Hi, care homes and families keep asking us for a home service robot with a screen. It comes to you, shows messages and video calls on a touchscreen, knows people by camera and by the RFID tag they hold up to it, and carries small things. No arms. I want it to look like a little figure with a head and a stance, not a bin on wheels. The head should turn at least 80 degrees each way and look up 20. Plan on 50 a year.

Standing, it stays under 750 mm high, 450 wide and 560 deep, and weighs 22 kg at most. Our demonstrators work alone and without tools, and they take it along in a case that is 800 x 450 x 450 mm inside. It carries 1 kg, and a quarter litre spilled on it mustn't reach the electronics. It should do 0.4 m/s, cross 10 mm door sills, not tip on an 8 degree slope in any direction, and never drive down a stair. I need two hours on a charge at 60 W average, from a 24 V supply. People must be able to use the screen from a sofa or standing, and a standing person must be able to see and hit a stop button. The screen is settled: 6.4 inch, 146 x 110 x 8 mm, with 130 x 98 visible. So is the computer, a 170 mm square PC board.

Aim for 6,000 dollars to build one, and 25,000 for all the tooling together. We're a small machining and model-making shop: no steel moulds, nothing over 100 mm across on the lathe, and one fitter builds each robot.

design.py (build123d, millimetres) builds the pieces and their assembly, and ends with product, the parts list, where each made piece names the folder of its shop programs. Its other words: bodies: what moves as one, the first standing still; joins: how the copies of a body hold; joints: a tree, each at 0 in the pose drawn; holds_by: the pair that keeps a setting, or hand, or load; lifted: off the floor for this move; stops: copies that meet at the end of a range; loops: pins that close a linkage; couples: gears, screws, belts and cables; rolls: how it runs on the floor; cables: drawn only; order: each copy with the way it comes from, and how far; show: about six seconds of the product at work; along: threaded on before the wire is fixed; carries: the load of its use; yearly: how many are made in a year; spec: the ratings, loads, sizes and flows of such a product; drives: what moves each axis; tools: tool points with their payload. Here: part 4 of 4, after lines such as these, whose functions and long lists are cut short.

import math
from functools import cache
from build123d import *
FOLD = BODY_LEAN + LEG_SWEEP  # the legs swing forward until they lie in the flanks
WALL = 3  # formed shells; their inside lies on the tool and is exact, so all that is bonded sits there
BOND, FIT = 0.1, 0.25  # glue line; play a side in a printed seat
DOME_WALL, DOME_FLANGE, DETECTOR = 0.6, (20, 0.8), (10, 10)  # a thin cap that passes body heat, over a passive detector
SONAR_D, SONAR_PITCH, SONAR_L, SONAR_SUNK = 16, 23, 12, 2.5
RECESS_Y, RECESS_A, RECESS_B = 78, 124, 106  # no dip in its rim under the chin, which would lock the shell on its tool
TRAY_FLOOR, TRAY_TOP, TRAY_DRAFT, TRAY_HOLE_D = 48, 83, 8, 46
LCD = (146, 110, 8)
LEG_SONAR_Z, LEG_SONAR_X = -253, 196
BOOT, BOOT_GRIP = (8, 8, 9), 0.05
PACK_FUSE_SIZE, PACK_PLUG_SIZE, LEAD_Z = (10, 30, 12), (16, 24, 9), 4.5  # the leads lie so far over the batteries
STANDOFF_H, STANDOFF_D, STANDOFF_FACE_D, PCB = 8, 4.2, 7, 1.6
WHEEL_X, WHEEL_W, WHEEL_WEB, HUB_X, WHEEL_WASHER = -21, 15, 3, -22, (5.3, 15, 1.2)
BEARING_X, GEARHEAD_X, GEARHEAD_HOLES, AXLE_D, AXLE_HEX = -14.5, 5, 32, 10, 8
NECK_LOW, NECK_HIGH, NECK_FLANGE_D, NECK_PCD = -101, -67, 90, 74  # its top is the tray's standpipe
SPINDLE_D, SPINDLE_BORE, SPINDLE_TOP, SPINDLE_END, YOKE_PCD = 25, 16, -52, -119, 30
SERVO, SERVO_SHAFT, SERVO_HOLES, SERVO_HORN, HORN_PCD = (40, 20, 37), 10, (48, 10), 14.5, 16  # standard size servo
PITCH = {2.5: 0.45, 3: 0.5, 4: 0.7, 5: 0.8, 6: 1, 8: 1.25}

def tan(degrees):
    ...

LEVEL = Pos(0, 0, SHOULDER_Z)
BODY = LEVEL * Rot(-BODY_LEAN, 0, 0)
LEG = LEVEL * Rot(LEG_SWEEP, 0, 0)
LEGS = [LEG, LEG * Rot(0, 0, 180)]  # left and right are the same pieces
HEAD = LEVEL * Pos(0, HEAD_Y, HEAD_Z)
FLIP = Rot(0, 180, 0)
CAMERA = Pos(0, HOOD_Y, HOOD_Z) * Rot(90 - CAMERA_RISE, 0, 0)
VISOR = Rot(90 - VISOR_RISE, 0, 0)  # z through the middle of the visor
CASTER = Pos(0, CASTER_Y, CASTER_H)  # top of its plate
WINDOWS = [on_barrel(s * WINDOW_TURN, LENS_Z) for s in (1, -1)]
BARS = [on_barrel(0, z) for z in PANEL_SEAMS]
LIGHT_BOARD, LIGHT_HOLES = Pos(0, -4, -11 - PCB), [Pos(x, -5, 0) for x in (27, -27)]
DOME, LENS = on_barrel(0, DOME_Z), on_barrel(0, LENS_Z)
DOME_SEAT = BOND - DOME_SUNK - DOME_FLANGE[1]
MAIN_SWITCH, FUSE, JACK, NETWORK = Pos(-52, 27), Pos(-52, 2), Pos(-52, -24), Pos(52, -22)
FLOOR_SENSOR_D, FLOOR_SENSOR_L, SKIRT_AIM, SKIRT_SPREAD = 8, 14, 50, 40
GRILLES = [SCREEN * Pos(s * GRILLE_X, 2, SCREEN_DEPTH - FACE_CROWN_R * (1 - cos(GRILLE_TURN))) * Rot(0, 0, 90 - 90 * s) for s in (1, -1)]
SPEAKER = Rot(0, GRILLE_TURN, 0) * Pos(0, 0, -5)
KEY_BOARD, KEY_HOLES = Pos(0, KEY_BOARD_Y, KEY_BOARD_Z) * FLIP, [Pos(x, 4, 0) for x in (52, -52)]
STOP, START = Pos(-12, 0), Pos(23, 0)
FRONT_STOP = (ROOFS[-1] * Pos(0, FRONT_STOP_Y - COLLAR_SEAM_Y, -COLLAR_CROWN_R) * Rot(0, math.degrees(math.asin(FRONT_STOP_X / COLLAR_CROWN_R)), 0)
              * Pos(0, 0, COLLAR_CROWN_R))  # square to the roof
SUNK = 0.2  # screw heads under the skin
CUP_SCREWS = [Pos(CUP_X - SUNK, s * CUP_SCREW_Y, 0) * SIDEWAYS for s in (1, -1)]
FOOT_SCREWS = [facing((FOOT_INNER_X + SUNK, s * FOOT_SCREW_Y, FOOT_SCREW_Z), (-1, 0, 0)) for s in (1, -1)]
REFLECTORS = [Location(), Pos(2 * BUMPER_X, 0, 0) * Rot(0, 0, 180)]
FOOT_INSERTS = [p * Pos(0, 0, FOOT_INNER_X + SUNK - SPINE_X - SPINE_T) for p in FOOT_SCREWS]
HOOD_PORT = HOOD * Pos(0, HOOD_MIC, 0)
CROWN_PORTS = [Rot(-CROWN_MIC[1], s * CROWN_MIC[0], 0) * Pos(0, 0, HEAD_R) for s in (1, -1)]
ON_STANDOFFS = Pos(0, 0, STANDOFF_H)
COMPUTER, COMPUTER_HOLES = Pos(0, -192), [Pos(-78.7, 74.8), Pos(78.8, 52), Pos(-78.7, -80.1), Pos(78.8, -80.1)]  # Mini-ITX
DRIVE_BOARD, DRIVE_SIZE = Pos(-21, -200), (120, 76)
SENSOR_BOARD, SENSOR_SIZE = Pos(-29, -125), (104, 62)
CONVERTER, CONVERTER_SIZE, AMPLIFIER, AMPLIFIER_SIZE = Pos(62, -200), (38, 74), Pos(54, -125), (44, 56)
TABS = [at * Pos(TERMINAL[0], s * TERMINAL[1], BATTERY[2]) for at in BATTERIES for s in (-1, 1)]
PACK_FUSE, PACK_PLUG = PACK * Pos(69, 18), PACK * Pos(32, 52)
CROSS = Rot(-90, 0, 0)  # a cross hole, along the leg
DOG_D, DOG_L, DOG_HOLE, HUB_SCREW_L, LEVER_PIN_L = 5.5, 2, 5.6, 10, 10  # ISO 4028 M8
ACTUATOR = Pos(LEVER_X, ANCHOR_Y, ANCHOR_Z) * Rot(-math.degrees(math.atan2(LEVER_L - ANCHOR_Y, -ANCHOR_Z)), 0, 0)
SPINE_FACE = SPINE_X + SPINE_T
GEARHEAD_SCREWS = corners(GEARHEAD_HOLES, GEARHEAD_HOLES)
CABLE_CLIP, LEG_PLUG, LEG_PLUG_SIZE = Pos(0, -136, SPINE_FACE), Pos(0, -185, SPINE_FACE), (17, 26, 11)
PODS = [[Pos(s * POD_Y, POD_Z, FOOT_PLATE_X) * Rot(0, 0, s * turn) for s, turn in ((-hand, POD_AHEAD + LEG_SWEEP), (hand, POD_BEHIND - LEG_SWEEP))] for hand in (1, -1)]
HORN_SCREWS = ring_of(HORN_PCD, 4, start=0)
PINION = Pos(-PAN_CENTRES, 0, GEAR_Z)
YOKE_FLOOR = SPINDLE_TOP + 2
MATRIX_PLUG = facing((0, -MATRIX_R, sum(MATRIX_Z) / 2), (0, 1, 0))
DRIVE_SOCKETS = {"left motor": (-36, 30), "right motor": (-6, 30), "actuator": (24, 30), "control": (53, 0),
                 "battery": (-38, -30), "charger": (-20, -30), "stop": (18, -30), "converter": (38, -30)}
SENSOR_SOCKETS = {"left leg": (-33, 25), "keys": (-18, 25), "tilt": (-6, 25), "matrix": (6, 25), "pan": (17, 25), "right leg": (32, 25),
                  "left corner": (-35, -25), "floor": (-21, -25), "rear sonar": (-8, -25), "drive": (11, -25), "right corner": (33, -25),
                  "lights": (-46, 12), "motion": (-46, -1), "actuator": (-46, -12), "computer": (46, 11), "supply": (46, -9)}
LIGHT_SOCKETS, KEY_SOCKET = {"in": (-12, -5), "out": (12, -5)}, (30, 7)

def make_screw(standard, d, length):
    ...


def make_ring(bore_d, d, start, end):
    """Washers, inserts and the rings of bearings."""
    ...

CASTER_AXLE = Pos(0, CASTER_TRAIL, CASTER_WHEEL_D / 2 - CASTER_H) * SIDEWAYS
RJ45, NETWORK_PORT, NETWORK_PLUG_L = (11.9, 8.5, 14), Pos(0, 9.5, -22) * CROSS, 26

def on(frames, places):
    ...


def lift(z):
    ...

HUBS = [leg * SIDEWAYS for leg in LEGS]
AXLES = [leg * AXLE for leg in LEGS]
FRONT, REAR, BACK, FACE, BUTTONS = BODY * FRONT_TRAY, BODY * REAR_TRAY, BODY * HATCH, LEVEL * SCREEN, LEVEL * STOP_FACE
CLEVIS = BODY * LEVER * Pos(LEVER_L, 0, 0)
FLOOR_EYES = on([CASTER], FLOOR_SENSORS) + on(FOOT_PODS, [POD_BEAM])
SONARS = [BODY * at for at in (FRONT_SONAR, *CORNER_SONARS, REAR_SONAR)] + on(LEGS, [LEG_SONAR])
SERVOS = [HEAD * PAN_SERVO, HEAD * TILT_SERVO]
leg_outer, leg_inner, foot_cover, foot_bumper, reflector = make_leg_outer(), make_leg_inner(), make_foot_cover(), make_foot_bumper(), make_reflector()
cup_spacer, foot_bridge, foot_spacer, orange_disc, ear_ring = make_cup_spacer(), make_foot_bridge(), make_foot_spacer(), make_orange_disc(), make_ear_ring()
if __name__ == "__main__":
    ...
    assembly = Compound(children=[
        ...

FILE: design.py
        *[at * lift(SUNK - WALL - BOND) * FLIP * foot_spacer for at in on(LEGS, FOOT_SCREWS)],  # Foot spacer
        *[at * leg_outer for at in LEGS],  # Leg outer
        *[at * cup_spacer for at in HUBS],  # Cup spacer
        *[at * foot_bridge for at in LEGS],  # Foot bridge
        *[at * make_ring(3, 4, -6, 0) for at in on(LEGS, FOOT_INSERTS)],  # Foot insert
        *[at * make_screw("ISO10642", 3, 35) for at in on(LEGS, CUP_SCREWS + FOOT_SCREWS)],  # Outer shell screw
        *[at * foot_cover for at in LEGS],  # Foot cover
        *[at * foot_bumper for at in LEGS],  # Foot bumper
        *[at * reflector for at in on(LEGS, REFLECTORS)],  # Reflector
    ])


# ================================================================ product
def copies(name, first, last=None):
    return [f"{name}-{k}" for k in range(first, (last or first) + 1)]


def one(*names):
    return [f"{name}-1" for name in names]


def of_side(side, *kinds):
    """The copies on the left (0) or right (1) of each (name, copies a side)."""
    return [copy for name, count in kinds for copy in copies(name, side * count + 1, (side + 1) * count)]


def spot(frame, x=0.0, y=0.0, z=0.0):
    return [round(v, 3) + 0.0 for v in (frame * Pos(x, y, z)).position]


def way(frame, x=0.0, y=0.0, z=0.0):
    return [round(v, 6) + 0.0 for v in (frame * Pos(x, y, z)).position - frame.position]


def put(names, direction, travel=20):
    return {"put": names, "from": direction, "travel": travel}


def group(name, first, *steps):
    return {"group": name, "steps": [{"put": first}, *steps]}


def tapped(places, d, depth):
    return [{"male": False, "d": d, "pitch": PITCH[d], "from": spot(p), "to": spot(p, z=-depth)} for p in places]


def made(material, finish, *names):
    return {name: {"folder": name.lower().replace(" ", "_"), "material": material, "finish": finish} for name in names}


def standard(size, *names):
    return {name: {"bought": size} for name in names}


def unit(what, finish, grams, **more):
    return {"bought": what, "finish": finish, "grams": grams, **more}


WHITE, SILVER, GREY, ORANGE = "#f1ede2 paint", "#b4b2b0 paint", "#8c8884 paint", "#f0740a plastic"
BLACK, SMOKED = "black plastic", "#0c0a0c plastic"
ALUMINIUM, ALUMINIUM_SHEET, STEEL = "aluminium 6061-T6", "aluminium 5052-H32", "steel C45"
ACTUATOR_UNIT = "linear screw actuator 24 V 48 W, 1000 N at 2 A, 10 mm/s, 50 mm stroke, self-locking to 2500 N, with potentiometer and adjustable limit switches"
GEARMOTOR_UNIT = "right-angle gear motor 24 V 25 W, 50:1, hollow output, with two-channel encoder"
SERVO_UNIT = "metal-gear servo 5 V 5 W, 40 x 20 x 37, 1.2 N m, 180 degrees, with potentiometer"
CASTER_UNIT = "twin-wheel swivel caster 75 mm, 18 mm trail, 40 kg, with acetal sill ramp"
WHEEL_UNIT = "robot wheel 110 x 15, aluminium core with 8 mm hexagon hub"
PIECES = {
    **made("ABS", WHITE, "Barrel front", "Barrel rear", "Collar front", "Collar rear", "Tray", "Leg outer", "Leg inner"),
    **made("PC", SMOKED, "Visor"),
    **made("PA12", WHITE, "Flank left", "Flank right", "Rear panel", "Caster skirt", "Arch front left", "Arch front right", "Arch rear left", "Arch rear right",
           "Screen bezel", "Speaker grille", "Helmet", "Chin left", "Chin right", "Stop plate", "Sonar mount", "Rear sonar mount", "Foot bridge"),
    **made("PA12", SILVER, "Panel top", "Panel middle", "Panel bottom", "Ear ring"),
    **made("PA12", GREY, "Foot cover", "Foot bumper"),
    **made("PA12", "white plastic", "Front post", "Rear post", "Cup spacer", "Servo cradle", "Hoop liner", "Sensor pod"),
    **made("PA12", "black paint", "Neck skirt", "Head carrier"),
    **made("ABS", "chrome", "Bar bezel", "Key strip"),
    **made("resin", "#2a8cf0 plastic", "Bar lens"),
    **made("resin", "#b01c14 plastic", "Reflector"),
    **made("acrylic", ORANGE, "Orange disc"),
    **made("acrylic", "#101c78 plastic", "Blue lens"),
    **made("acrylic", SMOKED, "Ranger window"),
    **made(ALUMINIUM, "polished aluminium", "Dome ring", "Lens ring"),
    **made(ALUMINIUM, "aluminium", "Base plate", "Upright", "Side plate", "Deck", "Lever", "Bush housing", "Leg flange", "Bearing block", "Neck housing", "Neck spacer",
           "Spindle spacer", "Spindle", "Idler spacer", "Foot spacer", "Foot plate", "Plate spacer"),
    **made(ALUMINIUM_SHEET, "aluminium", "Front tray", "Rear tray", "Battery hoop", "Battery stop", "Battery strap", "Screen bracket", "Yoke"),
    **made("foam", "black rubber", "Battery pad", "Screen gasket", "Liner pad"),
    **made("rubber EPDM", "black rubber", "Neck gasket"),
    **made("steel DC01", "zinc steel", "Caster bracket", "Disc keeper"),
    **made("mild steel S235", "zinc steel", "Leg spine"),
    **made(STEEL, "blackened steel", "Axle"),
    **made("alloy steel 42CrMo4", "blackened steel", "Cross tube", "Anchor bar"),  # tube and bar are bought quenched and tempered
    **made("phosphor bronze", "bronze", "Shoulder bush"),
    **made("acetal (POM)", "white plastic", "Pan gear", "Pan pinion"),
    **made("FR4", "green plastic", "Drive board", "Sensor board", "Key board", "Light board"),
    # Machine screws in the legs, wheels, shoulder and neck have a locking patch.
    **standard("ISO4762 M2.5x8", "Horn screw"),
    **standard("ISO4762 M2.5x10", "Pinion screw"),
    **standard("ISO4762 M3x6", "Tilt servo screw", "Board screw"),
    **standard("ISO4762 M3x8", "Pod screw"),
    **standard("ISO4762 M3x12", "Deck screw", "Yoke screw"),
    **standard("ISO4762 M4x8", "Front shell screw"),
    **standard("ISO4762 M4x10", "Housing screw"),
    **standard("ISO4762 M4x12", "Rear shell screw"),
    **standard("ISO4762 M4x16", "Collar screw"),
    **standard("ISO4762 M5x16", "Base screw"),
    **standard("ISO4762 M5x30", "Plate screw"),
    **standard("ISO4762 M6x12", "Spine screw"),
    **standard("ISO4762 M6x30", "Idler screw"),
    **standard("ISO7380 M4x8", "Hoop screw"),
    **standard("ISO7380 M4x12", "Strap screw", "Board tray screw", "Tray screw"),
    **standard("ISO7380 M4x16", "Gearmotor screw"),
    **standard("ISO7380 M4x25", "Fan screw"),
    **standard("ISO7380 M5x6", "Lip screw"),
    **standard("ISO7380 M5x10", "Wheel screw"),
    **standard("ISO7380 M5x16", "Side screw", "Caster screw"),
    **standard("ISO10642 M3x6", "Inner shell screw"),
    **standard("ISO10642 M3x35", "Outer shell screw"),
    **standard("ISO10642 M4x10", "Neck screw"),
    **standard("ISO10642 M5x16", "Bracket screw"),
    **standard("TAPPING 2.2x6.5", "Light board screw", "Key board screw"),
    **standard("TAPPING 2.9x9.5", "Pan servo screw", "Screen screw"),
    **standard("TAPPING 2.9x13", "Cradle screw", "Ear screw"),
    **standard("CLINCH M6", "Idler nut"),
    **standard("ISO4026 M4x10", "Set screw"),
    **standard("ISO4035 M8x1", "Jack nut"),
    **standard("ISO4035 M12x1", "Fuse nut", "Start nut"),
    **standard("ISO4035 M16x1", "Stop nut"),
    **standard("ISO10511 M4", "Fan nut"),
    **standard("ISO7040 M5", "Bracket nut", "Caster nut", "Plate nut"),
    **standard("ISO7089 M4", "Collar washer"),
    **standard("NYLON M4", "Tray washer"),
    **standard("MAGNET 12x3", "Disc magnet"),
    **standard("FOOT 10x6", "Tray foot"),
    **standard("ISO2338 5x12", "Spine dowel"),
    **standard("ISO2338 6x10", "Lever dowel"),
    **standard("DIN6799 10", "Anchor clip"),
    **standard("INSERT M3x6", "Foot insert"),
    **standard("INSERT M4x6", "Post insert"),
    **standard("BEARING 6000", "Wheel bearing outer", "Wheel bearing inner"),
    **standard("BEARING 6805", "Neck bearing outer", "Neck bearing inner"),
    **standard("BEARING 626", "Idler bearing outer", "Idler bearing inner"),
    **standard("SWITCH rocker", "Main switch"),
    **standard("JACK 5.5x2.1", "Charge jack"),  # with the usual break contact on its sleeve
    "Battery": unit("sealed lead battery 12 V 7 Ah", "dark grey plastic", 2300),
    "Actuator": unit(ACTUATOR_UNIT, "aluminium", 800),
    "Actuator rod": unit(ACTUATOR_UNIT, "steel", 150),
    "Gearmotor": unit(GEARMOTOR_UNIT, "dark grey paint", 410, threads=tapped([p * lift(GEARHEAD_X) * FLIP for p in GEARHEAD_SCREWS], 4, 10)),
    "Gearmotor output": unit(GEARMOTOR_UNIT, "steel", 30),
    "Wheel": unit(WHEEL_UNIT, "black paint", 90, material=ALUMINIUM),
    "Tyre": unit(WHEEL_UNIT, "black rubber", 40, material="TPU"),
    "Wheel washer": unit("large washer ISO 7093 M5, 5.3 x 15 x 1.2", "zinc steel", 1.5),
    "Caster plate": unit(CASTER_UNIT, "zinc steel", 60),
    "Caster fork": unit(CASTER_UNIT, BLACK, 50),
    "Caster wheels": unit(CASTER_UNIT, BLACK, 90),
    "Servo": unit(SERVO_UNIT, BLACK, 52),
    "Servo horn": unit(SERVO_UNIT, "aluminium", 4, threads=tapped([p * lift(SERVO_HORN) for p in HORN_SCREWS], 2.5, 3.4)),
    "Computer": unit("Mini-ITX computer 12 V 25 W, 1.2 GHz, with disk, RS-232 port, Ethernet and wireless LAN", "green plastic", 620),
    "Converter": unit("DC-DC converter module 24 V to 12 V 5 A and 5 V 5 A", "aluminium", 70),
    "Amplifier": unit("stereo amplifier module 12 V 2 x 3 W", "green plastic", 25),
    "Touchscreen": unit("6.4 inch touchscreen 12 V 6 W with its controller", "#39444e plastic", 290),
    "Speaker": unit("loudspeaker 50 mm 8 ohm 3 W", BLACK, 45),
    "Dot matrix": unit("flexible orange LED dot matrix 5 V 2 W with its driver", "#301004 plastic", 22),
    "Camera": unit("USB camera module 5 V 0.5 W, 14 mm, with three microphone inputs", BLACK, 8),
    "Microphone": unit("electret microphone 6 mm", BLACK, 1),
    "Motion detector": unit("passive infrared motion sensor 5 V, 10 mm, with amplifier", BLACK, 2),
    "Dome": unit("polyethylene Fresnel cap 17 mm", "#8a7c80 plastic", 0.3, material="HDPE"),
    "RFID reader": unit("RFID reader module 5 V 0.5 W, 56 mm", BLACK, 18),
    "Infrared ranger": unit("infrared distance sensor 5 V 0.15 W", BLACK, 4),
    "Floor sensor": unit("infrared floor sensor 5 V 0.1 W, 8 mm, 20 to 200 mm range, open collector, low on seeing floor", BLACK, 3),
    "Sonar": unit("ultrasonic distance sensor 5 V 0.1 W, 40 kHz", BLACK, 9),
    "Antenna": unit("2.4 GHz adhesive antenna", BLACK, 2),
    "Fan": unit("fan 12 V 1 W, 60 x 15", BLACK, 32, material="PBT-GF30"),
    "Stop button": unit("latching emergency stop switch 24 V 3 A, normally closed, 16 mm, IP65", "red plastic", 18, threads=[{"male": True, "d": 16, "pitch": 1, "from": [0, 0, 0], "to": [0, 0, -14]}]),
    "Start button": unit("push button 24 V 1 A, normally open, 12 mm", "green plastic", 6, threads=[{"male": True, "d": 12, "pitch": 1, "from": [0, 0, 0], "to": [0, 0, -10]}]),
    "Hub screw": unit("dog point set screw ISO 4028 M8x10", "blackened steel", 3, threads=[{"male": True, "d": 8, "pitch": PITCH[8], "from": [0, 0, 0], "to": [0, 0, DOG_L - HUB_SCREW_L]}]),
    "Clevis pin": unit("hardened clevis pin 6 x 24 with knob and clip groove", "zinc steel", 9),
    "Clevis clip": unit("spring retainer with finger tab, for a 5 mm groove", "zinc steel", 0.8, material="spring steel"),
    "Standoff": unit("swage standoff M3, 7 across and 6 high, for a 4.2 hole in 2 mm sheet", "zinc steel", 1.6, threads=tapped([lift(STANDOFF_H)], 3, STANDOFF_H)),
    "Tab boot": unit("fully insulated flag receptacle 4.8 x 0.8", BLACK, 1),
    "Battery fuse": unit("in-line holder with 15 A 32 V blade fuse, on an adhesive hook-and-loop pad", BLACK, 7),
    "Battery plug": unit("keyed 2-way plug and socket 24 V 30 A, on an adhesive hook-and-loop pad", BLACK, 7),
    "Leg plug": unit("keyed 10-way plug and socket 5 A, 3 mm pitch, on an adhesive base", BLACK, 6),
    "Battery ribbon": unit("self-adhesive pull ribbon 25 mm", "black plastic", 1, material="fabric"),
    "Tray seal": unit("self-adhesive closed-cell foam tape 3 x 3", "black rubber", 1, material="foam"),
    "Seam seal": unit("self-adhesive closed-cell foam tape 3 x 1", "black rubber", 0.1, material="foam"),  # drawn as squeezed
    "Speaker membrane": unit("self-adhesive watertight acoustic membrane 50 mm", BLACK, 0.2),
    "Microphone membrane": unit("self-adhesive watertight acoustic membrane 6 mm", BLACK, 0.003),
    "Fuse holder": unit("panel fuse holder with 10 A slow fuse", BLACK, 8, threads=[{"male": True, "d": 12, "pitch": 1, "from": [0, 0, 0], "to": [0, 0, -12]}]),
    "Grommet strip": unit("nylon grommet strip", BLACK, 1, material="PA6"),
    "Cable clip": unit("adhesive cable tie mount with its tie", BLACK, 1, material="PA6"),
    "Key contact": unit("adhesive conductive foam contact 6 x 6 x 6", "foam", 0.1, material="foam"),  # drawn as squeezed
    "Network socket": unit("right-angle RJ45 panel coupler", BLACK, 9),
    "Network plug": unit("RJ45 plug with boot", "grey plastic", 3, material="PC"),
}

LEG_KINDS = [("Leg flange", 1), ("Hub screw", 2), ("Spine dowel", 1), ("Leg spine", 1), ("Spine screw", 4), ("Bearing block", 1), ("Wheel bearing outer", 2), ("Gearmotor", 1),
             ("Gearmotor screw", 4), ("Leg inner", 1), ("Inner shell screw", 4), ("Foot spacer", 2), ("Leg outer", 1), ("Cup spacer", 1), ("Foot bridge", 1), ("Foot insert", 2),
             ("Outer shell screw", 4), ("Foot cover", 1), ("Foot bumper", 1), ("Reflector", 2), ("Orange disc", 1), ("Disc magnet", 1), ("Disc keeper", 1), ("Cable clip", 1),
             ("Leg plug", 1), ("Foot plate", 1), ("Plate spacer", 4), ("Plate screw", 4), ("Plate nut", 4), ("Sensor pod", 2), ("Pod screw", 4)]
WHEEL_KINDS = [("Tyre", 1), ("Wheel", 1), ("Axle", 1), ("Wheel bearing inner", 2), ("Gearmotor output", 1), ("Wheel washer", 1), ("Wheel screw", 1)]
BODIES = {
    "body": one("Base plate"),
    "legs": one("Cross tube", "Grommet strip", "Lever") + copies("Lever dowel", 1, 2) + of_side(0, *LEG_KINDS) + of_side(1, *LEG_KINDS) + copies("Sonar", 5, 6) + copies("Floor sensor", 4, 7),
    "left wheel": of_side(0, *WHEEL_KINDS),
    "right wheel": of_side(1, *WHEEL_KINDS),
    "actuator": one("Actuator"),
    "actuator rod": one("Actuator rod", "Clevis pin", "Clevis clip"),
    "caster fork": one("Caster fork"),
    "caster wheels": one("Caster wheels"),
    "pinion": one("Pan pinion", "Servo horn") + copies("Pinion screw", 1, 4),
    "neck": one("Spindle", "Spindle spacer", "Pan gear", "Set screw", "Neck skirt", "Yoke", "Idler nut", "Idler spacer", "Idler bearing inner", "Idler screw") + copies("Neck bearing inner", 1, 2)
    + copies("Yoke screw", 1, 4) + ["Servo-2"] + copies("Tilt servo screw", 1, 4),
    "head": one("Head carrier", "Idler bearing outer", "Dot matrix", "Helmet", "Visor", "Camera", "Chin left", "Chin right") + ["Servo horn-2"] + copies("Horn screw", 1, 4)
    + copies("Microphone", 1, 3) + copies("Microphone membrane", 1, 3) + copies("Ear ring", 1, 2) + copies("Ear screw", 1, 8) + copies("Orange disc", 3, 4) + copies("Disc magnet", 3, 4) + copies("Disc keeper", 3, 4),
}


def joined(how, host, names):
    return [[name, host, how] for name in names]


def paired(how, names, hosts):
    return [[name, host, how] for name, host in zip(names, hosts)]


# Shells and their posts are bonded with gap-filling methacrylate; sensors, speakers and camera sit in silicone, and can be pushed out.
JOINS = [
    *joined("glue", "Barrel front-1", one("Flank left", "Flank right", "Panel top", "Panel middle", "Panel bottom") + copies("Front post", 1, 4) + copies("Sonar mount", 1, 2)),
    *joined("glue", "Barrel rear-1", copies("Rear post", 1, 4) + one("Rear sonar mount", "Rear panel")),
    *paired("snap", copies("Rear post", 1, 4), 2 * ["Upright-1", "Upright-3"]),
    *paired("press", copies("Post insert", 1, 4), copies("Front post", 1, 4)),  # all inserts are melted in
    *joined("glue", "Panel top-1", one("Dome ring", "Motion detector")),
    *paired("glue", copies("Bar bezel", 1, 2) + copies("Bar lens", 1, 2), 2 * one("Panel middle", "Panel bottom")),
    *joined("glue", "Panel bottom-1", one("Lens ring", "Blue lens", "RFID reader", "Sonar") + copies("Ranger window", 1, 2) + copies("Infrared ranger", 1, 2)),
    *paired("glue", copies("Sonar", 2, 6), copies("Sonar mount", 1, 2) + one("Rear sonar mount") + copies("Foot bridge", 1, 2)),
    *paired("glue", copies("Floor sensor", 4, 7), copies("Sensor pod", 1, 4)),
    *joined("glue", "Caster skirt-1", copies("Floor sensor", 1, 3)),
    *joined("glue", "Rear panel-1", one("Antenna")),
    *joined("snap", "Rear panel-1", one("Main switch", "Network socket")),
    ["Network plug-1", "Network socket-1", "snap"],
    *joined("glue", "Collar front-1", one("Arch front left", "Arch front right", "Screen bezel", "Key strip") + copies("Speaker grille", 1, 2)),
    *joined("glue", "Collar rear-1", one("Arch rear left", "Arch rear right", "Stop plate") + copies("Seam seal", 1, 2)),
    *paired("glue", copies("Speaker membrane", 1, 2) + copies("Speaker", 1, 2), 2 * copies("Speaker grille", 1, 2)),
    *joined("press", "Front tray-1", copies("Standoff", 1, 4)),  # all standoffs are pressed in to their shoulders and swaged
    *joined("press", "Rear tray-1", copies("Standoff", 5, 16)),
    # The dowels are m6 in reamed holes, and are set with retaining compound too
    *paired("press", copies("Shoulder bush", 1, 2) + copies("Spine dowel", 1, 2), copies("Bush housing", 1, 2) + copies("Leg flange", 1, 2)),
    *joined("press", "Lever-1", copies("Lever dowel", 1, 2)),
    *joined("snap", "Anchor bar-1", copies("Anchor clip", 1, 4)),
    *joined("snap", "Anchor bar-2", copies("Anchor clip", 5, 6)),
    ["Clevis clip-1", "Clevis pin-1", "snap"],
    *joined("press", "Neck housing-1", copies("Neck bearing outer", 1, 2)),
    *joined("press", "Spindle-1", copies("Neck bearing inner", 1, 2)),
    *joined("glue", "Head carrier-1", one("Dot matrix", "Idler bearing outer")),
    ["Idler nut-1", "Yoke-1", "press"],  # clinched
    *joined("glue", "Helmet-1", one("Visor", "Camera") + copies("Microphone membrane", 1, 3) + copies("Microphone", 1, 3)),
    *paired("glue", copies("Disc magnet", 1, 4) + copies("Disc keeper", 1, 4), copies("Orange disc", 1, 4) + copies("Cup spacer", 1, 2) + copies("Ear ring", 1, 2)),
    *paired("magnet", copies("Disc magnet", 1, 4), copies("Disc keeper", 1, 4)),  # about 15 N; a nail under the rim tips a disc off
    *paired("glue", one("Battery pad", "Screen gasket", "Grommet strip") + copies("Cable clip", 1, 2), one("Battery strap", "Screen bezel", "Cross tube") + copies("Leg spine", 1, 2)),
    *paired("glue", one("Liner pad", "Hoop liner", "Battery ribbon", "Tray seal") + copies("Leg plug", 1, 2), one("Battery hoop", "Liner pad", "Battery", "Tray") + copies("Leg spine", 1, 2)),
    *joined("glue", "Battery-2", one("Battery ribbon", "Battery fuse", "Battery plug")),
    *paired("press", copies("Tab boot", 1, 4), ["Battery-1", "Battery-1", "Battery-2", "Battery-2"]),  # pushed on and pulled off by hand
    *joined("glue", "Deck-1", copies("Tray foot", 1, 2)),
    *joined("glue", "Key board-1", copies("Key contact", 1, 5)),
    *[join for side in (0, 1) for join in (
        *joined("press", f"Bearing block-{side + 1}", of_side(side, ("Wheel bearing outer", 2))),
        *joined("press", f"Axle-{side + 1}", of_side(side, ("Wheel bearing inner", 2))),
        *joined("glue", f"Leg outer-{side + 1}", of_side(side, ("Cup spacer", 1), ("Foot bridge", 1), ("Foot cover", 1))),
        *joined("glue", f"Leg inner-{side + 1}", of_side(side, ("Foot spacer", 2), ("Foot bumper", 1))),
        *joined("press", f"Foot bridge-{side + 1}", of_side(side, ("Foot insert", 2))),
        *joined("glue", f"Foot bumper-{side + 1}", of_side(side, ("Reflector", 2))))],
]

LEFT, RIGHT, AHEAD, BEHIND, ABOVE, BELOW = [1, 0, 0], [-1, 0, 0], [0, -1, 0], [0, 1, 0], [0, 0, 1], [0, 0, -1]
OUT, IN = (LEFT, RIGHT), (RIGHT, LEFT)
BODY_AHEAD, BODY_BEHIND, BODY_UP, BODY_DOWN = way(BODY, y=-1), way(BODY, y=1), way(BODY, z=1), way(BODY, z=-1)
OFF_SCREEN, BEHIND_SCREEN, LEG_UP, LEG_DOWN = way(FACE, z=1), way(FACE, z=-1), way(LEG, z=1), way(LEG, z=-1)


def leg_steps(side):
    def each(name, count=1):
        return of_side(side, (name, count))
    out, inside, name = OUT[side], IN[side], ("left", "right")[side]
    rings = list(zip(each("Wheel bearing outer", 2), each("Wheel bearing inner", 2)))
    return [
        group(f"{name} axle", each("Bearing block"), *[put(list(pair), inside, 25) for pair in rings], put(each("Axle"), inside, 30)),
        *[group(f"pod {k}", [f"Sensor pod-{k}"], put([f"Floor sensor-{k + 3}"], way(FLOOR_EYES[k + 2], z=1))) for k in (2 * side + 1, 2 * side + 2)],
        group(f"{name} drive", each("Foot plate"), put([f"@pod {2 * side + k}" for k in (1, 2)], inside), put(each("Pod screw", 4), inside), put([f"@{name} axle"], inside, 30),
              put(each("Gearmotor") + each("Gearmotor output"), inside, 30), put(each("Gearmotor screw", 4), out)),
        group(f"{name} bumper", each("Foot bumper"), *[put([copy], way(LEGS[side], y=s)) for copy, s in zip(each("Reflector", 2), (-1, 1))]),
        group(f"{name} inner shell", each("Leg inner"), put(each("Foot spacer", 2), out, 40), put([f"@{name} bumper"], inside, 70)),
        group(f"{name} leg", each("Leg spine"), put(each("Cable clip") + each("Leg plug") + each("Plate spacer", 4), out), put([f"@{name} drive"], out, 50),
              put(each("Plate screw", 4), out, 35), put(each("Plate nut", 4), inside), put([f"@{name} inner shell"], inside, 70), put(each("Inner shell screw", 4), inside)),
        group(f"{name} bridge", each("Foot bridge"), put(each("Foot insert", 2), inside), put([f"Sonar-{5 + side}"], inside, 40)),
        group(f"{name} cup", each("Cup spacer"), put(each("Disc keeper"), inside, 25)),
        group(f"{name} outer shell", each("Leg outer"), put([f"@{name} cup", f"@{name} bridge"], inside, 60), put(each("Foot cover"), out)),
        put([f"@{name} leg"], out, 70), put(each("Spine screw", 4), out),
        put(each("Wheel") + each("Tyre"), out, 30), put(each("Wheel washer"), out), put(each("Wheel screw"), out), put([f"@{name} outer shell"], out, 70),
        put(each("Outer shell screw", 4)[:2], out, 40), put(each("Outer shell screw", 4)[2:], inside, 40), put([f"@disc {side + 1}"], out),
    ]


ORDER = [
    {"put": one("Base plate")},
    put(["Upright-2", "Upright-4"], BODY_UP), put(one("Battery stop"), BODY_BEHIND), put(copies("Strap screw", 1, 2), BODY_BEHIND),
    put(["Upright-1", "Upright-3"], BODY_UP), put(copies("Base screw", 1, 4), BODY_DOWN),
    group("skirt", one("Caster skirt"), *[put([f"Floor sensor-{k + 1}"], way(FLOOR_EYES[k], z=1)) for k in range(3)]),
    group("caster", one("Caster bracket"), put(["@skirt"], BELOW), put(one("Caster plate", "Caster fork", "Caster wheels"), BELOW, 50), put(copies("Caster screw", 1, 4), BELOW, 90),
          put(copies("Caster nut", 1, 4), ABOVE, 9)),
    put(["@caster"], BODY_DOWN), put(copies("Bracket screw", 1, 4), BODY_UP), put(copies("Bracket nut", 1, 4), BODY_DOWN, 9),
    group("hoop", one("Battery hoop"), put(one("Liner pad"), BODY_DOWN), put(one("Hoop liner"), BODY_DOWN)), put(["@hoop"], BODY_UP), put(copies("Hoop screw", 1, 4), BODY_UP),
    *[group(f"disc {k + 1}", [f"Orange disc-{k + 1}"], put([f"Disc magnet-{k + 1}"], IN[k % 2])) for k in range(4)],
    *[group(f"ear {k + 1}", [f"Ear ring-{k + 1}"], put([f"Disc keeper-{k + 3}"], IN[k])) for k in (0, 1)],
    *[group(f"bush {k}", [f"Bush housing-{k}"], put([f"Shoulder bush-{k}"], OUT[k - 1], 30)) for k in (1, 2)],
    *[group(f"flange {k}", [f"Leg flange-{k}"], put([f"Spine dowel-{k}"], OUT[k - 1])) for k in (1, 2)],
    group("tube", one("Cross tube"), put(one("Lever"), LEFT, 100), put(["Lever dowel-1"], LEG_UP), put(["Lever dowel-2"], LEG_DOWN), put(one("Grommet strip"), LEG_DOWN)),
    put(["Side plate-2"], RIGHT), put(copies("Side screw", 5, 8), RIGHT), put(["@bush 2"], RIGHT), put(copies("Housing screw", 5, 8), RIGHT),
    put(["@tube"], LEFT, 60),
    put(["Side plate-1"], LEFT, 60), put(copies("Side screw", 1, 4), LEFT), put(["@bush 1"], LEFT, 60), put(copies("Housing screw", 1, 4), LEFT),
    put(["@flange 1"], LEFT, 30), put(["@flange 2"], RIGHT, 30), put(["Hub screw-1", "Hub screw-3"], LEG_UP), put(["Hub screw-2", "Hub screw-4"], LEG_DOWN),
    put(one("Actuator", "Actuator rod"), BODY_BEHIND, 150), put(copies("Anchor bar", 1, 2), LEFT, 230), put(copies("Anchor clip", 1, 6), BODY_BEHIND),
    put(one("Clevis pin"), RIGHT, 30), put(one("Clevis clip"), way(BODY * ACTUATOR, y=1)),
    group("pan servo", ["Servo-1", "Servo horn-1"], put(one("Servo cradle"), BELOW, 40), put(copies("Pan servo screw", 1, 4), ABOVE), put(one("Pan pinion"), ABOVE),
          put(copies("Pinion screw", 1, 4), ABOVE)),
    group("neck", one("Deck"), put(one("Neck housing"), ABOVE), put(copies("Neck screw", 1, 3), ABOVE),
          put(["Neck bearing outer-1", "Neck bearing inner-1"], ABOVE, 35), put(one("Neck spacer"), ABOVE, 30), put(one("Spindle spacer"), ABOVE, 30),
          put(["Neck bearing outer-2", "Neck bearing inner-2"], ABOVE),
          put(one("Spindle"), ABOVE, 60), put(one("Pan gear"), BELOW, 25), put(one("Set screw"), BEHIND), put(["@pan servo"], BELOW, 30), put(copies("Cradle screw", 1, 2), ABOVE)),
    put(["@neck"], ABOVE, 70), put(copies("Deck screw", 1, 6), ABOVE),
    group("front tray", one("Front tray"), put(copies("Standoff", 1, 4), BODY_AHEAD)),
    put(["@front tray"], BODY_AHEAD), put(copies("Board tray screw", 1, 4), BODY_AHEAD), put(one("Computer"), BODY_AHEAD), put(copies("Board screw", 1, 4), BODY_AHEAD),
    *[group(f"post {k}", [f"Front post-{k}"], put([f"Post insert-{k}"], BODY_BEHIND)) for k in range(1, 5)],
    put([f"@post {k}" for k in range(1, 5)], BODY_AHEAD), put(copies("Front shell screw", 1, 4), BODY_BEHIND),
    group("tray", one("Tray"), put(one("Tray seal"), ABOVE)),
    put(copies("Tray foot", 1, 2) + one("Neck gasket"), ABOVE, 50), put(["@tray"], ABOVE, 50), put(copies("Tray washer", 1, 3), ABOVE), put(copies("Tray screw", 1, 3), ABOVE),
    group("yoke", one("Yoke"), put(one("Idler nut"), LEFT)),
    put(one("Neck skirt"), ABOVE), put(["@yoke"], ABOVE), put(copies("Yoke screw", 1, 4), ABOVE),
    put(["Servo-2", "Servo horn-2"], LEFT, 45), put(copies("Tilt servo screw", 1, 4), LEFT),
    group("carrier", one("Head carrier"), put(one("Dot matrix"), AHEAD)),
    put(["@carrier"], ABOVE, 60), put(copies("Horn screw", 1, 4), LEFT), put(one("Idler spacer"), RIGHT, 30),
    put(one("Idler bearing outer", "Idler bearing inner"), RIGHT), put(one("Idler screw"), RIGHT, 35),
    group("helmet", one("Helmet"), put(one("Visor"), way(HEAD * VISOR, z=1)), put(one("Camera"), way(HEAD * CAMERA, z=-1), 30),
          *[put([f"{name}-{k + 1}"], way(HEAD * at, z=-1)) for k, at in enumerate((HOOD_PORT, *CROWN_PORTS)) for name in ("Microphone membrane", "Microphone")]),
    *[{"put": one(name), "path": [[46 * s, 0, 0], [0, 0, 110]]} for name, s in (("Chin left", 1), ("Chin right", -1))], put(["@helmet"], ABOVE, 80),
    *[put(names, OUT[k]) for k in (0, 1) for names in ([f"@ear {k + 1}"], of_side(k, ("Ear screw", 4)), [f"@disc {k + 3}"])],
    group("keys", one("Key board"), put(copies("Key contact", 1, 5), OFF_SCREEN)),
    group("screen", one("Screen bezel"), *[put(one(name), BEHIND_SCREEN) for name in ("Screen gasket", "Touchscreen", "Screen bracket")], put(copies("Screen screw", 1, 4), BEHIND_SCREEN),
          put(["@keys"], BEHIND_SCREEN), put(copies("Key board screw", 1, 2), BEHIND_SCREEN)),
    *[group(f"speaker {k + 1}", [f"Speaker grille-{k + 1}"], *[put([f"{name}-{k + 1}"], way(LEVEL * at * SPEAKER, z=-1)) for name in ("Speaker membrane", "Speaker")]) for k, at in enumerate(GRILLES)],
    group("collar front", one("Collar front"), put(["@screen"], BEHIND_SCREEN, 10), put(["@speaker 1", "@speaker 2"], BEHIND_SCREEN, 10), put(one("Key strip"), OFF_SCREEN),
          put(one("Arch front left", "Arch front right"), BEHIND, 130),
          put(["Stop button-2"], way(LEVEL * FRONT_STOP, z=1), 30), put(["Stop nut-2"], way(LEVEL * FRONT_STOP, z=-1), 30)),
    group("buttons", one("Stop plate"), put(one("Stop button", "Start button"), BEHIND, 30), put(one("Stop nut", "Start nut"), AHEAD, 30)),
    group("collar rear", one("Collar rear"), put(one("Arch rear left", "Arch rear right"), AHEAD, 100), put(copies("Seam seal", 1, 2), AHEAD), put(["@buttons"], BEHIND, 30)),
    *leg_steps(0), *leg_steps(1),
    # The covers go on last, so they come off with legs and head in place: the rear of the barrel first, then its front, then the collar.
    put(["@collar front"], AHEAD, 220), put(["@collar rear"], BEHIND, 180), put(copies("Collar washer", 1, 8), BELOW), put(copies("Collar screw", 1, 8), BELOW),

    group("panel top", one("Panel top"), *[put(one(name), BODY_AHEAD) for name in ("Motion detector", "Dome", "Dome ring")]),
    group("panel middle", one("Panel middle"), put(["Light board-1"], BODY_BEHIND), put(copies("Light board screw", 1, 2), BODY_BEHIND)),
    group("panel bottom", one("Panel bottom"), put(["Light board-2"], BODY_BEHIND), put(copies("Light board screw", 3, 4), BODY_BEHIND),
          put(one("Lens ring"), BODY_AHEAD), put(one("Blue lens"), BODY_AHEAD), put(one("RFID reader"), BODY_BEHIND), put(["Sonar-1"], way(SONARS[0], z=-1)),
          *[put([f"{name}-{k + 1}"], way(BODY * at, z=z)) for k, at in enumerate(WINDOWS) for name, z in (("Ranger window", 1), ("Infrared ranger", -1))]),
    group("barrel front", one("Barrel front"), put(["@panel top"], BODY_BEHIND, 60), put(["@panel middle"], BODY_BEHIND, 60), put(["@panel bottom"], BODY_BEHIND, 60),
          put(copies("Bar bezel", 1, 2), BODY_AHEAD), put(copies("Bar lens", 1, 2), BODY_AHEAD),
          *[put([f"{name}-{k + more}"], way(SONARS[k], z=-1)) for k in (1, 2) for name, more in (("Sonar mount", 0), ("Sonar", 1))],
          put(one("Flank left"), RIGHT, 30), put(one("Flank right"), LEFT, 30)),
    put(["@barrel front"], AHEAD, 220),  # bonded to its posts here; it then comes off with them, by their screws
    group("rear tray", one("Rear tray"), put(copies("Standoff", 5, 16), BODY_BEHIND), put(one("Drive board", "Sensor board", "Converter", "Amplifier"), BODY_BEHIND),
          put(copies("Board screw", 5, 16), BODY_BEHIND)),
    put(["@rear tray"], BODY_BEHIND), put(copies("Board tray screw", 5, 8), BODY_BEHIND),
    # The batteries go in last, as one wired pack: the rear cover, the strap, the lip screws and one plug free it again.
    group("pack", ["Battery-1"], put(["Battery-2"], BODY_BEHIND), put(one("Battery ribbon", "Battery fuse", "Battery plug") + copies("Tab boot", 1, 4), BODY_UP)),
    group("strap", one("Battery strap"), put(one("Battery pad"), BODY_AHEAD)),
    put(["@pack"], BODY_BEHIND, 150), put(copies("Lip screw", 1, 2), BODY_UP, 10), put(["@strap"], BODY_BEHIND, 30), put(copies("Strap screw", 3, 4), BODY_BEHIND),
    group("rear panel", one("Rear panel"), put(one("Main switch", "Fuse holder", "Charge jack", "Network socket"), BODY_BEHIND, 35),
          put(one("Fan", "Antenna", "Fuse nut", "Jack nut"), BODY_AHEAD, 40), put(copies("Fan screw", 1, 4), BODY_BEHIND, 30), put(copies("Fan nut", 1, 4), BODY_AHEAD),
          put(one("Network plug"), BODY_UP, 16)),
    group("barrel rear", one("Barrel rear"), put(copies("Rear post", 1, 4), BODY_AHEAD, 40), put(one("Rear sonar mount"), AHEAD), put(["Sonar-4"], AHEAD),
          put(["@rear panel"], BODY_BEHIND, 40)),
    {"put": ["@barrel rear"], "path": [way(BODY, y=27), [0, 260, 0]]}, put(copies("Rear shell screw", 1, 4), BODY_BEHIND, 50),
]


# ================================================================ cables
# Leads to the covers have service loops, and the looms are tied to the uprights; they are drawn on their short way
def plug(place, straight, body="body"):
    """A cable's end: it leaves place along z, and runs straight for so far."""
    return [(body, place.position), (body, (place * lift(straight)).position)]


def via(frame, *points, body="body"):
    return [(body, (frame * Pos(*point)).position) for point in points]


def wire(d, cores, finish, start, *runs):
    """A cable round the corners of its runs, bent at 3.5 diameters; the last run is its other plug."""
    path = [*start, *[corner for run in runs[:-1] for corner in run], *runs[-1][::-1]]
    legs = [(b - a).normalized() for (_, a), (_, b) in zip(path, path[1:])]
    through = [(*path[0], legs[0])]
    for (body, corner), before, after in zip(path[1:], legs, legs[1:]):
        back = 3.5 * d * tan(before.get_angle(after) / 2)
        through += [(body, corner - before * back, before), (body, corner + after * back, after)] if back > 0.4 else [(body, corner, after)]
    through.append((*path[-1], legs[-1]))
    return {"d": d, "cores": cores, "finish": finish, "through": [[body, [round(v, 2) for v in point], [round(v, 4) for v in heading]] for body, point, heading in through]}


def behind(frame, depth, x=0.0, y=0.0):
    return frame * Pos(x, y, -depth) * FLIP


def drive_socket(name):
    return REAR * DRIVE_BOARD * ON_STANDOFFS * Pos(*DRIVE_SOCKETS[name], PCB)


def sensor_socket(name, x=0.0):
    return REAR * SENSOR_BOARD * ON_STANDOFFS * Pos(*SENSOR_SOCKETS[name], PCB) * Pos(x, 0, 0)


def light_socket(bar, name):
    return behind(BODY * BARS[bar] * LIGHT_BOARD, 0, *LIGHT_SOCKETS[name])


def computer_port(x):
    return FRONT * COMPUTER * ON_STANDOFFS * Pos(x, 83, PCB + 8) * CROSS


def converter_pole(x, y):
    return REAR * CONVERTER * ON_STANDOFFS * Pos(x, y, PCB + 14)


def amplifier_pole(x, y):
    return REAR * AMPLIFIER * ON_STANDOFFS * Pos(x, y, PCB + 10)


def terminal(number, side):
    """A boot's lead leaves outboard (side 1) or inboard (-1); the tabs count from the front: minus, plus, minus, plus."""
    return BODY * TABS[number] * Pos(side * BOOT[0] / 2, 0, LEAD_Z) * Rot(0, 90 * side, 0)


def pack_pole(at, size, end, x=0.0):
    """The rear (end 1) or front (-1) face of the batteries' fuse or plug."""
    return BODY * at * Pos(x, end * size[1] / 2, LEAD_Z) * Rot(-90 * end, 0, 0)


def sonar_socket(number, x=0.0):
    return behind(SONARS[number], SONAR_SUNK + BOND + SONAR_L + PCB + 4, x)


def motor_end(side, y, x=0.0):
    return AXLES[side] * Pos(y, 118, GEARHEAD_X + 14 + x) * CROSS


def leg_plug(side, end, y=0.0, x=0.0):
    """The upper (end 1) or lower (-1) face of the plug by which a leg comes off."""
    return HUBS[side] * LEG_PLUG * Pos(y, end * LEG_PLUG_SIZE[1] / 2, LEG_PLUG_SIZE[2] / 2 + x) * Rot(-90 * end, 0, 0)


def through_shoulder(side, lane):
    """In at the cross tube's window, along its bore, and down the leg's spine through the clip to the plug."""
    x, y = SPINE_FACE + 9.4, 2.5 * lane
    return via(LEGS[side], (5, y, -28), (5, y, 0), (x, y, 0), (x, y, -148), body="legs"), plug(leg_plug(side, 1, y, 2), 8, "legs")


def floor_tail(number, x=0.0):
    return behind(FLOOR_EYES[number], FLOOR_SENSOR_L, x)


def foot_cables(side):
    """From a leg's plug to its motor, encoder, sonar and floor sensors."""
    def down(*points):
        return via(LEGS[side], *points, body="legs")
    hands = [math.copysign(1, at.position.X) for at in PODS[side]]
    return [wire(4, 2, POWER, plug(leg_plug(side, -1, 2.5, -2), 50, "legs"), plug(motor_end(side, -2.5), 18, "legs")),
            wire(3, 4, SIGNAL, plug(leg_plug(side, -1, -2.5, -2), 50, "legs"), plug(motor_end(side, 2.5), 18, "legs")),
            wire(3, 4, SIGNAL, plug(leg_plug(side, -1, 0, 3), 20, "legs"), down((166, 0, LEG_SONAR_Z + 18)), plug(sonar_socket(4 + side), 12, "legs")),
            *[wire(2, 3, SIGNAL, plug(leg_plug(side, -1, 6.5 * s, 2), 20, "legs"), down((163, 18 * s, -270), (163, 18 * s, -364), (156, 32 * s, -385)),
                   plug(floor_tail(3 + 2 * side + k), 8, "legs")) for k, s in enumerate(hands)]]


def through_neck(x, y):
    return via(HEAD, (x, y, SPINDLE_END - 18)) + via(HEAD, (x, y, YOKE_FLOOR + 14), body="neck")


POWER, RETURN, SIGNAL = "red rubber", "black rubber", "grey rubber"
CABLES = [
    *[wire(3, 1, POWER, plug(terminal(tab, 1), 11), plug(pack_pole(PACK_FUSE, PACK_FUSE_SIZE, end), 4)) for tab, end in ((0, -1), (3, 1))],  # the link, through the batteries' fuse
    wire(3, 1, POWER, plug(terminal(1, -1), 22), plug(pack_pole(PACK_PLUG, PACK_PLUG_SIZE, -1, -4), 4)),  # battery plus to the plug
    wire(3, 1, RETURN, plug(terminal(2, -1), 14), plug(pack_pole(PACK_PLUG, PACK_PLUG_SIZE, -1, 4), 4)),  # battery minus to the plug
    wire(3, 1, POWER, plug(pack_pole(PACK_PLUG, PACK_PLUG_SIZE, 1, -4), 20), via(BODY, (69, 104, -246), (69, 94, -200)),
         plug(BACK * FUSE * Pos(-5, 0, -20) * Rot(0, -90, 0), 12)),  # battery plug to the main fuse
    wire(3, 1, POWER, plug(behind(BACK * FUSE, 24, 0, 2), 12), plug(behind(BACK * MAIN_SWITCH, 17, -2), 19)),  # fuse to the main switch
    wire(3, 1, POWER, plug(behind(BACK * MAIN_SWITCH, 17, 2), 22), via(BODY, (50, 97, -197), (53, 97, -230)),
         plug(drive_socket("battery") * Pos(2, 0, 0), 9)),  # main switch to the drive board
    wire(3, 1, RETURN, plug(pack_pole(PACK_PLUG, PACK_PLUG_SIZE, 1, 4), 12), plug(drive_socket("battery") * Pos(-2, 0, 0), 23)),  # battery plug to the drive board's minus
    wire(3, 3, POWER, plug(behind(BACK * JACK, 13), 12), plug(drive_socket("charger") * Pos(-1.5, 0, 0), 35)),  # charge jack, with its break contact
    wire(3, 1, POWER, plug(drive_socket("charger") * Pos(2.5, 0, 0), 20), via(BODY, (39, 95, -191)), plug(behind(BACK * FUSE, 24, 0, -2), 9)),  # charging lead to the fuse
    wire(3, 3, POWER, plug(behind(BUTTONS * STOP, 22, -2), 11), via(LEVEL, (14, 192, 12), (14, 112, 12)), via(BODY, (3, 102, -173)), plug(drive_socket("stop"), 27)),  # stop and start buttons to the relays
    wire(2, 2, POWER, plug(behind(BUTTONS * STOP, 22, 3), 8), plug(behind(BUTTONS * START, 18), 12)),  # on to the start button
    wire(2, 2, POWER, plug(behind(BUTTONS * STOP, 22, -3, 4), 8), via(LEVEL, (105, 160, 58), (130, 100, 58), (130, 30, 58)),
         plug(behind(LEVEL * FRONT_STOP, 22), 9)),  # round the tray to the front stop button, in series with the rear one
    wire(3.5, 2, POWER, plug(drive_socket("converter"), 28), plug(converter_pole(-10, -20), 14)),  # 24 V to the converter
    wire(3.5, 2, POWER, plug(converter_pole(10, 20), 14), via(BODY, (-70, 102, -141), (-70, 102, -84), (-70, -82, -84)), plug(computer_port(-40), 25)),  # 12 V to the computer
    wire(3, 2, POWER, plug(converter_pole(-10, 20), 15), via(BODY, (-17, 104, -180)), plug(sensor_socket("supply"), 29)),  # 5 V to the sensor board
    wire(3, 2, POWER, plug(converter_pole(0, 20), 12), plug(amplifier_pole(6, -12), 16)),  # 12 V to the amplifier
    wire(3, 2, POWER, plug(converter_pole(0, 0), 12), plug(behind(BACK, 17.5, 28, -14), 18)),  # fan
    wire(4, 2, POWER, plug(drive_socket("left motor"), 17), via(BODY, (42, 91, -20), (42, 27, -20)), *through_shoulder(0, 1)),  # left motor
    wire(4, 2, POWER, plug(drive_socket("right motor"), 16), via(BODY, (-3, 90, -124), (-3, 90, -16)), *through_shoulder(1, -1)),  # right motor
    wire(3.5, 8, SIGNAL, plug(sensor_socket("left leg"), 19), via(BODY, (40, 97, -21), (6, 94, -21)), *through_shoulder(0, -1)),  # left encoder, sonar and floor sensors
    wire(3.5, 8, SIGNAL, plug(sensor_socket("right leg"), 15), via(BODY, (-13, 87, -75), (-6, 15, -75)), *through_shoulder(1, 1)),  # right encoder, sonar and floor sensors
    *foot_cables(0), *foot_cables(1),
    wire(3, 2, POWER, plug(drive_socket("actuator"), 12), via(BODY, (28, 87, -150), (28, 87, -72), (30, 26, -71)),
         plug(BODY * ACTUATOR * Pos(-6, -35, 104), 10, "actuator")),  # actuator motor
    wire(3, 3, SIGNAL, plug(sensor_socket("actuator"), 12), via(BODY, (75, 87, -62), (75, 25, -62)),
         plug(BODY * ACTUATOR * Pos(6, -35, 104), 19, "actuator")),  # actuator potentiometer
    wire(3, 10, SIGNAL, plug(sensor_socket("drive"), 23), via(BODY, (-22, 97, -169)), plug(drive_socket("control"), 20)),  # commands to the H-bridges
    wire(3.5, 4, SIGNAL, plug(computer_port(0), 51), via(BODY, (0, -11, -58), (0, 48, -58)), through_neck(0, 4), via(HEAD, (0, 0, 0), body="head"),
         via(HEAD, (0, 7, 20), (0, 12, 39), body="head"), plug(behind(HEAD * CAMERA, 24.1), 37, "head")),  # camera and microphones
    wire(3, 4, SIGNAL, plug(sensor_socket("matrix"), 11), via(BODY, (11, 88, -85), (-3, 88, 12)), through_neck(-3.5, -2),
         via(HEAD, (-5, 0, 0), body="head"), via(HEAD, (-3, -19, 6), body="head"), plug(HEAD * MATRIX_PLUG, 19, "head")),  # dot matrix
    wire(3, 3, SIGNAL, plug(sensor_socket("tilt"), 12), via(BODY, (38, 87, -30), (38, 45, -30)), through_neck(3.5, -2),
         plug(behind(SERVOS[1], SERVO[2] - 10, -10, 2), 12, "neck")),  # tilt servo
    wire(3, 3, SIGNAL, plug(sensor_socket("pan"), 19), via(BODY, (-57, 94, -100), (-57, 94, -34)), plug(behind(SERVOS[0], SERVO[2] - 10, -10), 34)),  # pan servo
    wire(1, 2, SIGNAL, plug(behind(HEAD * HOOD_PORT, 6.1), 3, "head"), via(HEAD, (0, -21, 47), body="head"),
         plug(behind(HEAD * CAMERA, 24.1, 0, -4.5), 5, "head")),  # microphone in the hood
    wire(1, 2, SIGNAL, plug(behind(HEAD * CROWN_PORTS[0], 6.1), 12, "head"), plug(behind(HEAD * CAMERA, 24.1, -4.5), 36, "head")),  # left microphone
    wire(1, 2, SIGNAL, plug(behind(HEAD * CROWN_PORTS[1], 6.1), 4, "head"), plug(behind(HEAD * CAMERA, 24.1, 4.5), 34, "head")),  # right microphone
    wire(5, 12, SIGNAL, plug(computer_port(20), 37), plug(behind(FACE, LCD[2] + 8, 20), 13)),  # touchscreen
    wire(4, 8, SIGNAL, plug(computer_port(-28), 33), via(BODY, (-52, 113, -76)), plug(BACK * NETWORK * NETWORK_PORT * lift(NETWORK_PLUG_L), 6)),  # Ethernet
    wire(1.2, 2, SIGNAL, plug(computer_port(-18), 24), via(BODY, (-9, 37, -85), (-9, 37, -151), (-9, 64, -249)),
         plug(behind(BACK, 2.5 + BOND + 1, 0, -36), 3)),  # wireless LAN antenna
    wire(3, 3, SIGNAL, plug(computer_port(-9), 26), via(BODY, (-10, 87, -81), (-17, 87, -99)), plug(sensor_socket("computer"), 13)),  # RS-232 line to the sensor board
    wire(3, 3, SIGNAL, plug(computer_port(10), 25), via(BODY, (7, 98, -84), (5, 98, -113)), plug(amplifier_pole(-10, 12), 13)),  # sound
    wire(3, 2, SIGNAL, plug(amplifier_pole(-3, 12), 13), via(BODY, (-28, 98, -66), (-28, -68, -66), (-28, -69, -3)),
         plug(behind(LEVEL * GRILLES[0] * SPEAKER, 19 + BOND), 12)),  # left speaker
    wire(3, 2, SIGNAL, plug(amplifier_pole(4, 12), 13), via(BODY, (-65, 94, -21), (-65, -70, -16)),
         plug(behind(LEVEL * GRILLES[1] * SPEAKER, 19 + BOND), 14)),  # right speaker
    wire(3, 4, SIGNAL, plug(sensor_socket("keys"), 16), via(BODY, (11, 91, -64), (11, -42, -64)), plug(FACE * KEY_BOARD * Pos(*KEY_SOCKET, PCB), 27)),  # keys
    wire(3, 3, SIGNAL, plug(sensor_socket("motion"), 10), via(BODY, (45, 99, -88), (40, 52, -83), (40, -122, -84)), plug(behind(BODY * DOME, DETECTOR[1] - DOME_SEAT), 12)),  # motion detector
    wire(3, 5, SIGNAL, plug(sensor_socket("lights"), 8), via(BODY, (87, 93, -100), (44, 84, -67), (44, -111, -67), (-11, -111, -67)),
         plug(light_socket(0, "in"), 22)),  # upper light board
    wire(3, 5, SIGNAL, plug(light_socket(0, "out"), 12), plug(light_socket(1, "in"), 12)),  # lower light board
    wire(3, 4, SIGNAL, plug(light_socket(1, "out") * Pos(2, 0, 0), 12), plug(behind(BODY * LENS, 9.6, 12, 14), 15)),  # RFID reader
    wire(3, 4, SIGNAL, plug(light_socket(1, "out") * Pos(-4, 0, 0), 23), via(BODY, (0, -111, -252)), plug(sonar_socket(0), 10)),  # front sonar
    wire(3, 5, SIGNAL, plug(sensor_socket("left corner"), 20), via(BODY, (83, 94, -247), (110, 70, -247), (113, -74, -247), (93, -71, -245)),
         plug(sonar_socket(1, 2.5), 12)),  # left corner sonar
    wire(3, 5, SIGNAL, plug(sensor_socket("right corner"), 13), via(BODY, (-104, 79, -150), (-104, 79, -236), (-113, -74, -237), (-93, -71, -246)),
         plug(sonar_socket(2, 2.5), 12)),  # right corner sonar
    wire(3, 3, SIGNAL, plug(sonar_socket(1, -2.5), 8), via(BODY, (48, -94, -258)), plug(behind(BODY * WINDOWS[0], 16.1), 9)),  # left ranger
    wire(3, 3, SIGNAL, plug(sonar_socket(2, -2.5), 8), via(BODY, (-48, -84, -261)), plug(behind(BODY * WINDOWS[1], 16.1), 8)),  # right ranger
    wire(3, 4, SIGNAL, plug(sensor_socket("rear sonar"), 24), via(BODY, (34, 99, -183), (22, 99, -215), (22, 99, -280)), plug(sonar_socket(3), 13)),  # rear sonar
    wire(3, 5, SIGNAL, plug(sensor_socket("floor"), 23), via(BODY, (76, 99, -165), (76, 100, -256), (108, 70, -262), (107, 26, -376), (58, -30, -385)),
         plug(Pos(floor_tail(2, 2).position), 16)),  # left floor sensor
    wire(2, 4, SIGNAL, plug(Pos(floor_tail(2, -2).position), 10), plug(Pos(floor_tail(1, 2).position), 10)),  # front floor sensor
    wire(2, 3, SIGNAL, plug(Pos(floor_tail(1, -2).position), 10), plug(Pos(floor_tail(0).position), 10)),  # right floor sensor
]

X_AXIS = [1, 0, 0]
product = {
    "name": "Home service robot",
    "yearly": 50,
    "pieces": PIECES,
    "bodies": BODIES,
    "joins": JOINS,
    "joints": [
        # The legs fold for the robot's carrying case. One person tips it onto its heels and the stop plate's horns, screen up; it then lets itself down onto its back,
        # and rises the same way: 37 N m, 45 with the horns sliding. It moves only while the caster's and both toes' floor sensors see no floor, and while
        # one hand holds a key and the other a field of the screen, away from the arches. The driver reports the current, and backs off when that leaves its usual curve.
        # Without power, the clevis pin behind the rear cover comes out by hand, and frees the legs.
        {"name": "shoulder", "type": "hinge", "on": "body", "moves": "legs", "at": spot(LEVEL), "axis": X_AXIS, "range": [-FOLD, 0], "lifted": True,
         "holds_by": one("Actuator", "Actuator rod")},
        {"name": "actuator swing", "type": "hinge", "on": "body", "moves": "actuator", "at": spot(BODY * ACTUATOR), "axis": X_AXIS, "range": [-2, 1]},
        {"name": "actuator stroke", "type": "slide", "on": "actuator", "moves": "actuator rod", "at": spot(CLEVIS), "axis": way(BODY * ACTUATOR, z=1), "range": [-45, 0]},
        *[{"name": name, "type": "hinge", "on": "legs", "moves": name, "at": spot(at, z=WHEEL_X + WHEEL_W / 2), "axis": X_AXIS} for name, at in zip(("left wheel", "right wheel"), AXLES)],
        {"name": "caster swivel", "type": "hinge", "on": "body", "moves": "caster fork", "at": spot(CASTER), "axis": ABOVE},
        {"name": "caster roll", "type": "hinge", "on": "caster fork", "moves": "caster wheels", "at": spot(CASTER * CASTER_AXLE), "axis": X_AXIS},
        {"name": "pan", "type": "hinge", "on": "body", "moves": "neck", "at": spot(HEAD, z=NECK_HIGH), "axis": ABOVE, "range": [-90, 90]},
        {"name": "pan servo", "type": "hinge", "on": "body", "moves": "pinion", "at": spot(HEAD * PINION), "axis": ABOVE},
        {"name": "tilt", "type": "hinge", "on": "neck", "moves": "head", "at": spot(HEAD), "axis": RIGHT, "range": [-10, 25]},
    ],
    "stops": [{"joint": "shoulder", "at": 0, "between": ["Lever-1", "Anchor bar-2"]}],
    "loops": [{"between": ["actuator rod", "legs"], "at": spot(CLEVIS), "axis": X_AXIS}],
    "couples": [{"follows": "pan servo", "drive": "pan", "ratio": -1, "between": one("Pan pinion", "Pan gear")}],
    "drives": [
        {"joint": "shoulder", "by": one("Actuator", "Actuator rod"), "rated": 50, "peak": 56, "speed": 10, "brake": True},  # no brake, but a screw that locks itself to 140 N m
        *[{"joint": name, "by": of_side(side, ("Gearmotor", 1), ("Gearmotor output", 1)), "rated": 0.9, "peak": 2.5, "speed": 480} for side, name in enumerate(("left wheel", "right wheel"))],
        {"joint": "pan", "by": ["Servo-1", "Servo horn-1"], "rated": 0.5, "peak": 1.1, "speed": 60},
        {"joint": "tilt", "by": ["Servo-2", "Servo horn-2"], "rated": 0.6, "peak": 1.2, "speed": 45},
    ],
    "rolls": {"along": AHEAD, "wheels": [["left wheel", "Tyre-1"], ["right wheel", "Tyre-2"], ["caster roll", "Caster wheels-1"]]},
    "tools": [{"on": "Tray-1", "at": spot(LEVEL, 0, RECESS_Y + 60, TRAY_FLOOR + WALL), "payload_kg": 1}],
    "carries": [{"on": ["Tray-1"], "newtons": 10}],
    # Rails: 24 V, 10 A from two batteries in series, with a 15 A fuse between them; through their plug, the 10 A fuse and the main switch to the drive board.
    #   There a relay cuts off every load below 21.6 V, until the batteries are charged; the controller shuts the computer down at 22.5 V.
    #   The drive relay feeds three H-bridges: left motor and right motor (2.9 A peak each), shoulder actuator (2 A, read back from a shunt; never with the wheels).
    #   It holds itself through both stop buttons, in series. Either of them, or any plug in the charge jack, drops it, and only the start button brings it back.
    #   As it drops, the brake relay shorts both wheel motors, the servos lose their 5 V, and the controller is told and clears its commands.
    #   Shorted motors stop the robot in about 90 mm from 0.46 m/s, and let it only creep on a ramp. At any angle, the floor sensors see an edge 150 mm before a wheel
    #   reaches it; in reverse 130 mm, and there, as in turns, the controller keeps to 0.2 m/s, which stops in 40 mm.
    #   The charger is an automatic one for 24 V lead batteries (1.5 A, 28.8 V, floating at 27.3 V). Only a 3 A fuse on the drive board lies between it and them, past the main switch.
    # 12 V, 5 A from the converter: computer (with the touchscreen), amplifier (both speakers), fan.
    # 5 V, 5 A from the converter: sensor board, and from its sockets both servos, both encoders, the actuator's potentiometer, six sonars,
    #   two rangers, seven floor sensors, motion detector, RFID reader, keys, lights and dot matrix. Camera and microphones hang on the computer's USB.
    #   Each floor sensor has its own core, input and pull-up, and pulls low on seeing floor: a broken core or a loose plug reads as a drop.
    # Sockets of different voltage or use differ in family or pin count, and bear their names.
    "cables": CABLES,
    "order": ORDER,
    "show": [
        {"move": {"roll": 400}, "seconds": 1.5},
        {"move": {"pan": 50, "tilt": 20}, "seconds": 1},
        {"light": True, "seconds": 0.5},
        {"move": {"pan": -50, "tilt": -8}, "seconds": 1.7},
        {"move": {"pan": 0, "tilt": 0, "roll": 0}, "seconds": 1.5},
        {"move": {"shoulder": -FOLD}, "seconds": 4.3},
    ],
    "spec": {"grams": 19900, "volts": 24, "watts": 60, "run_hours": 2},
}
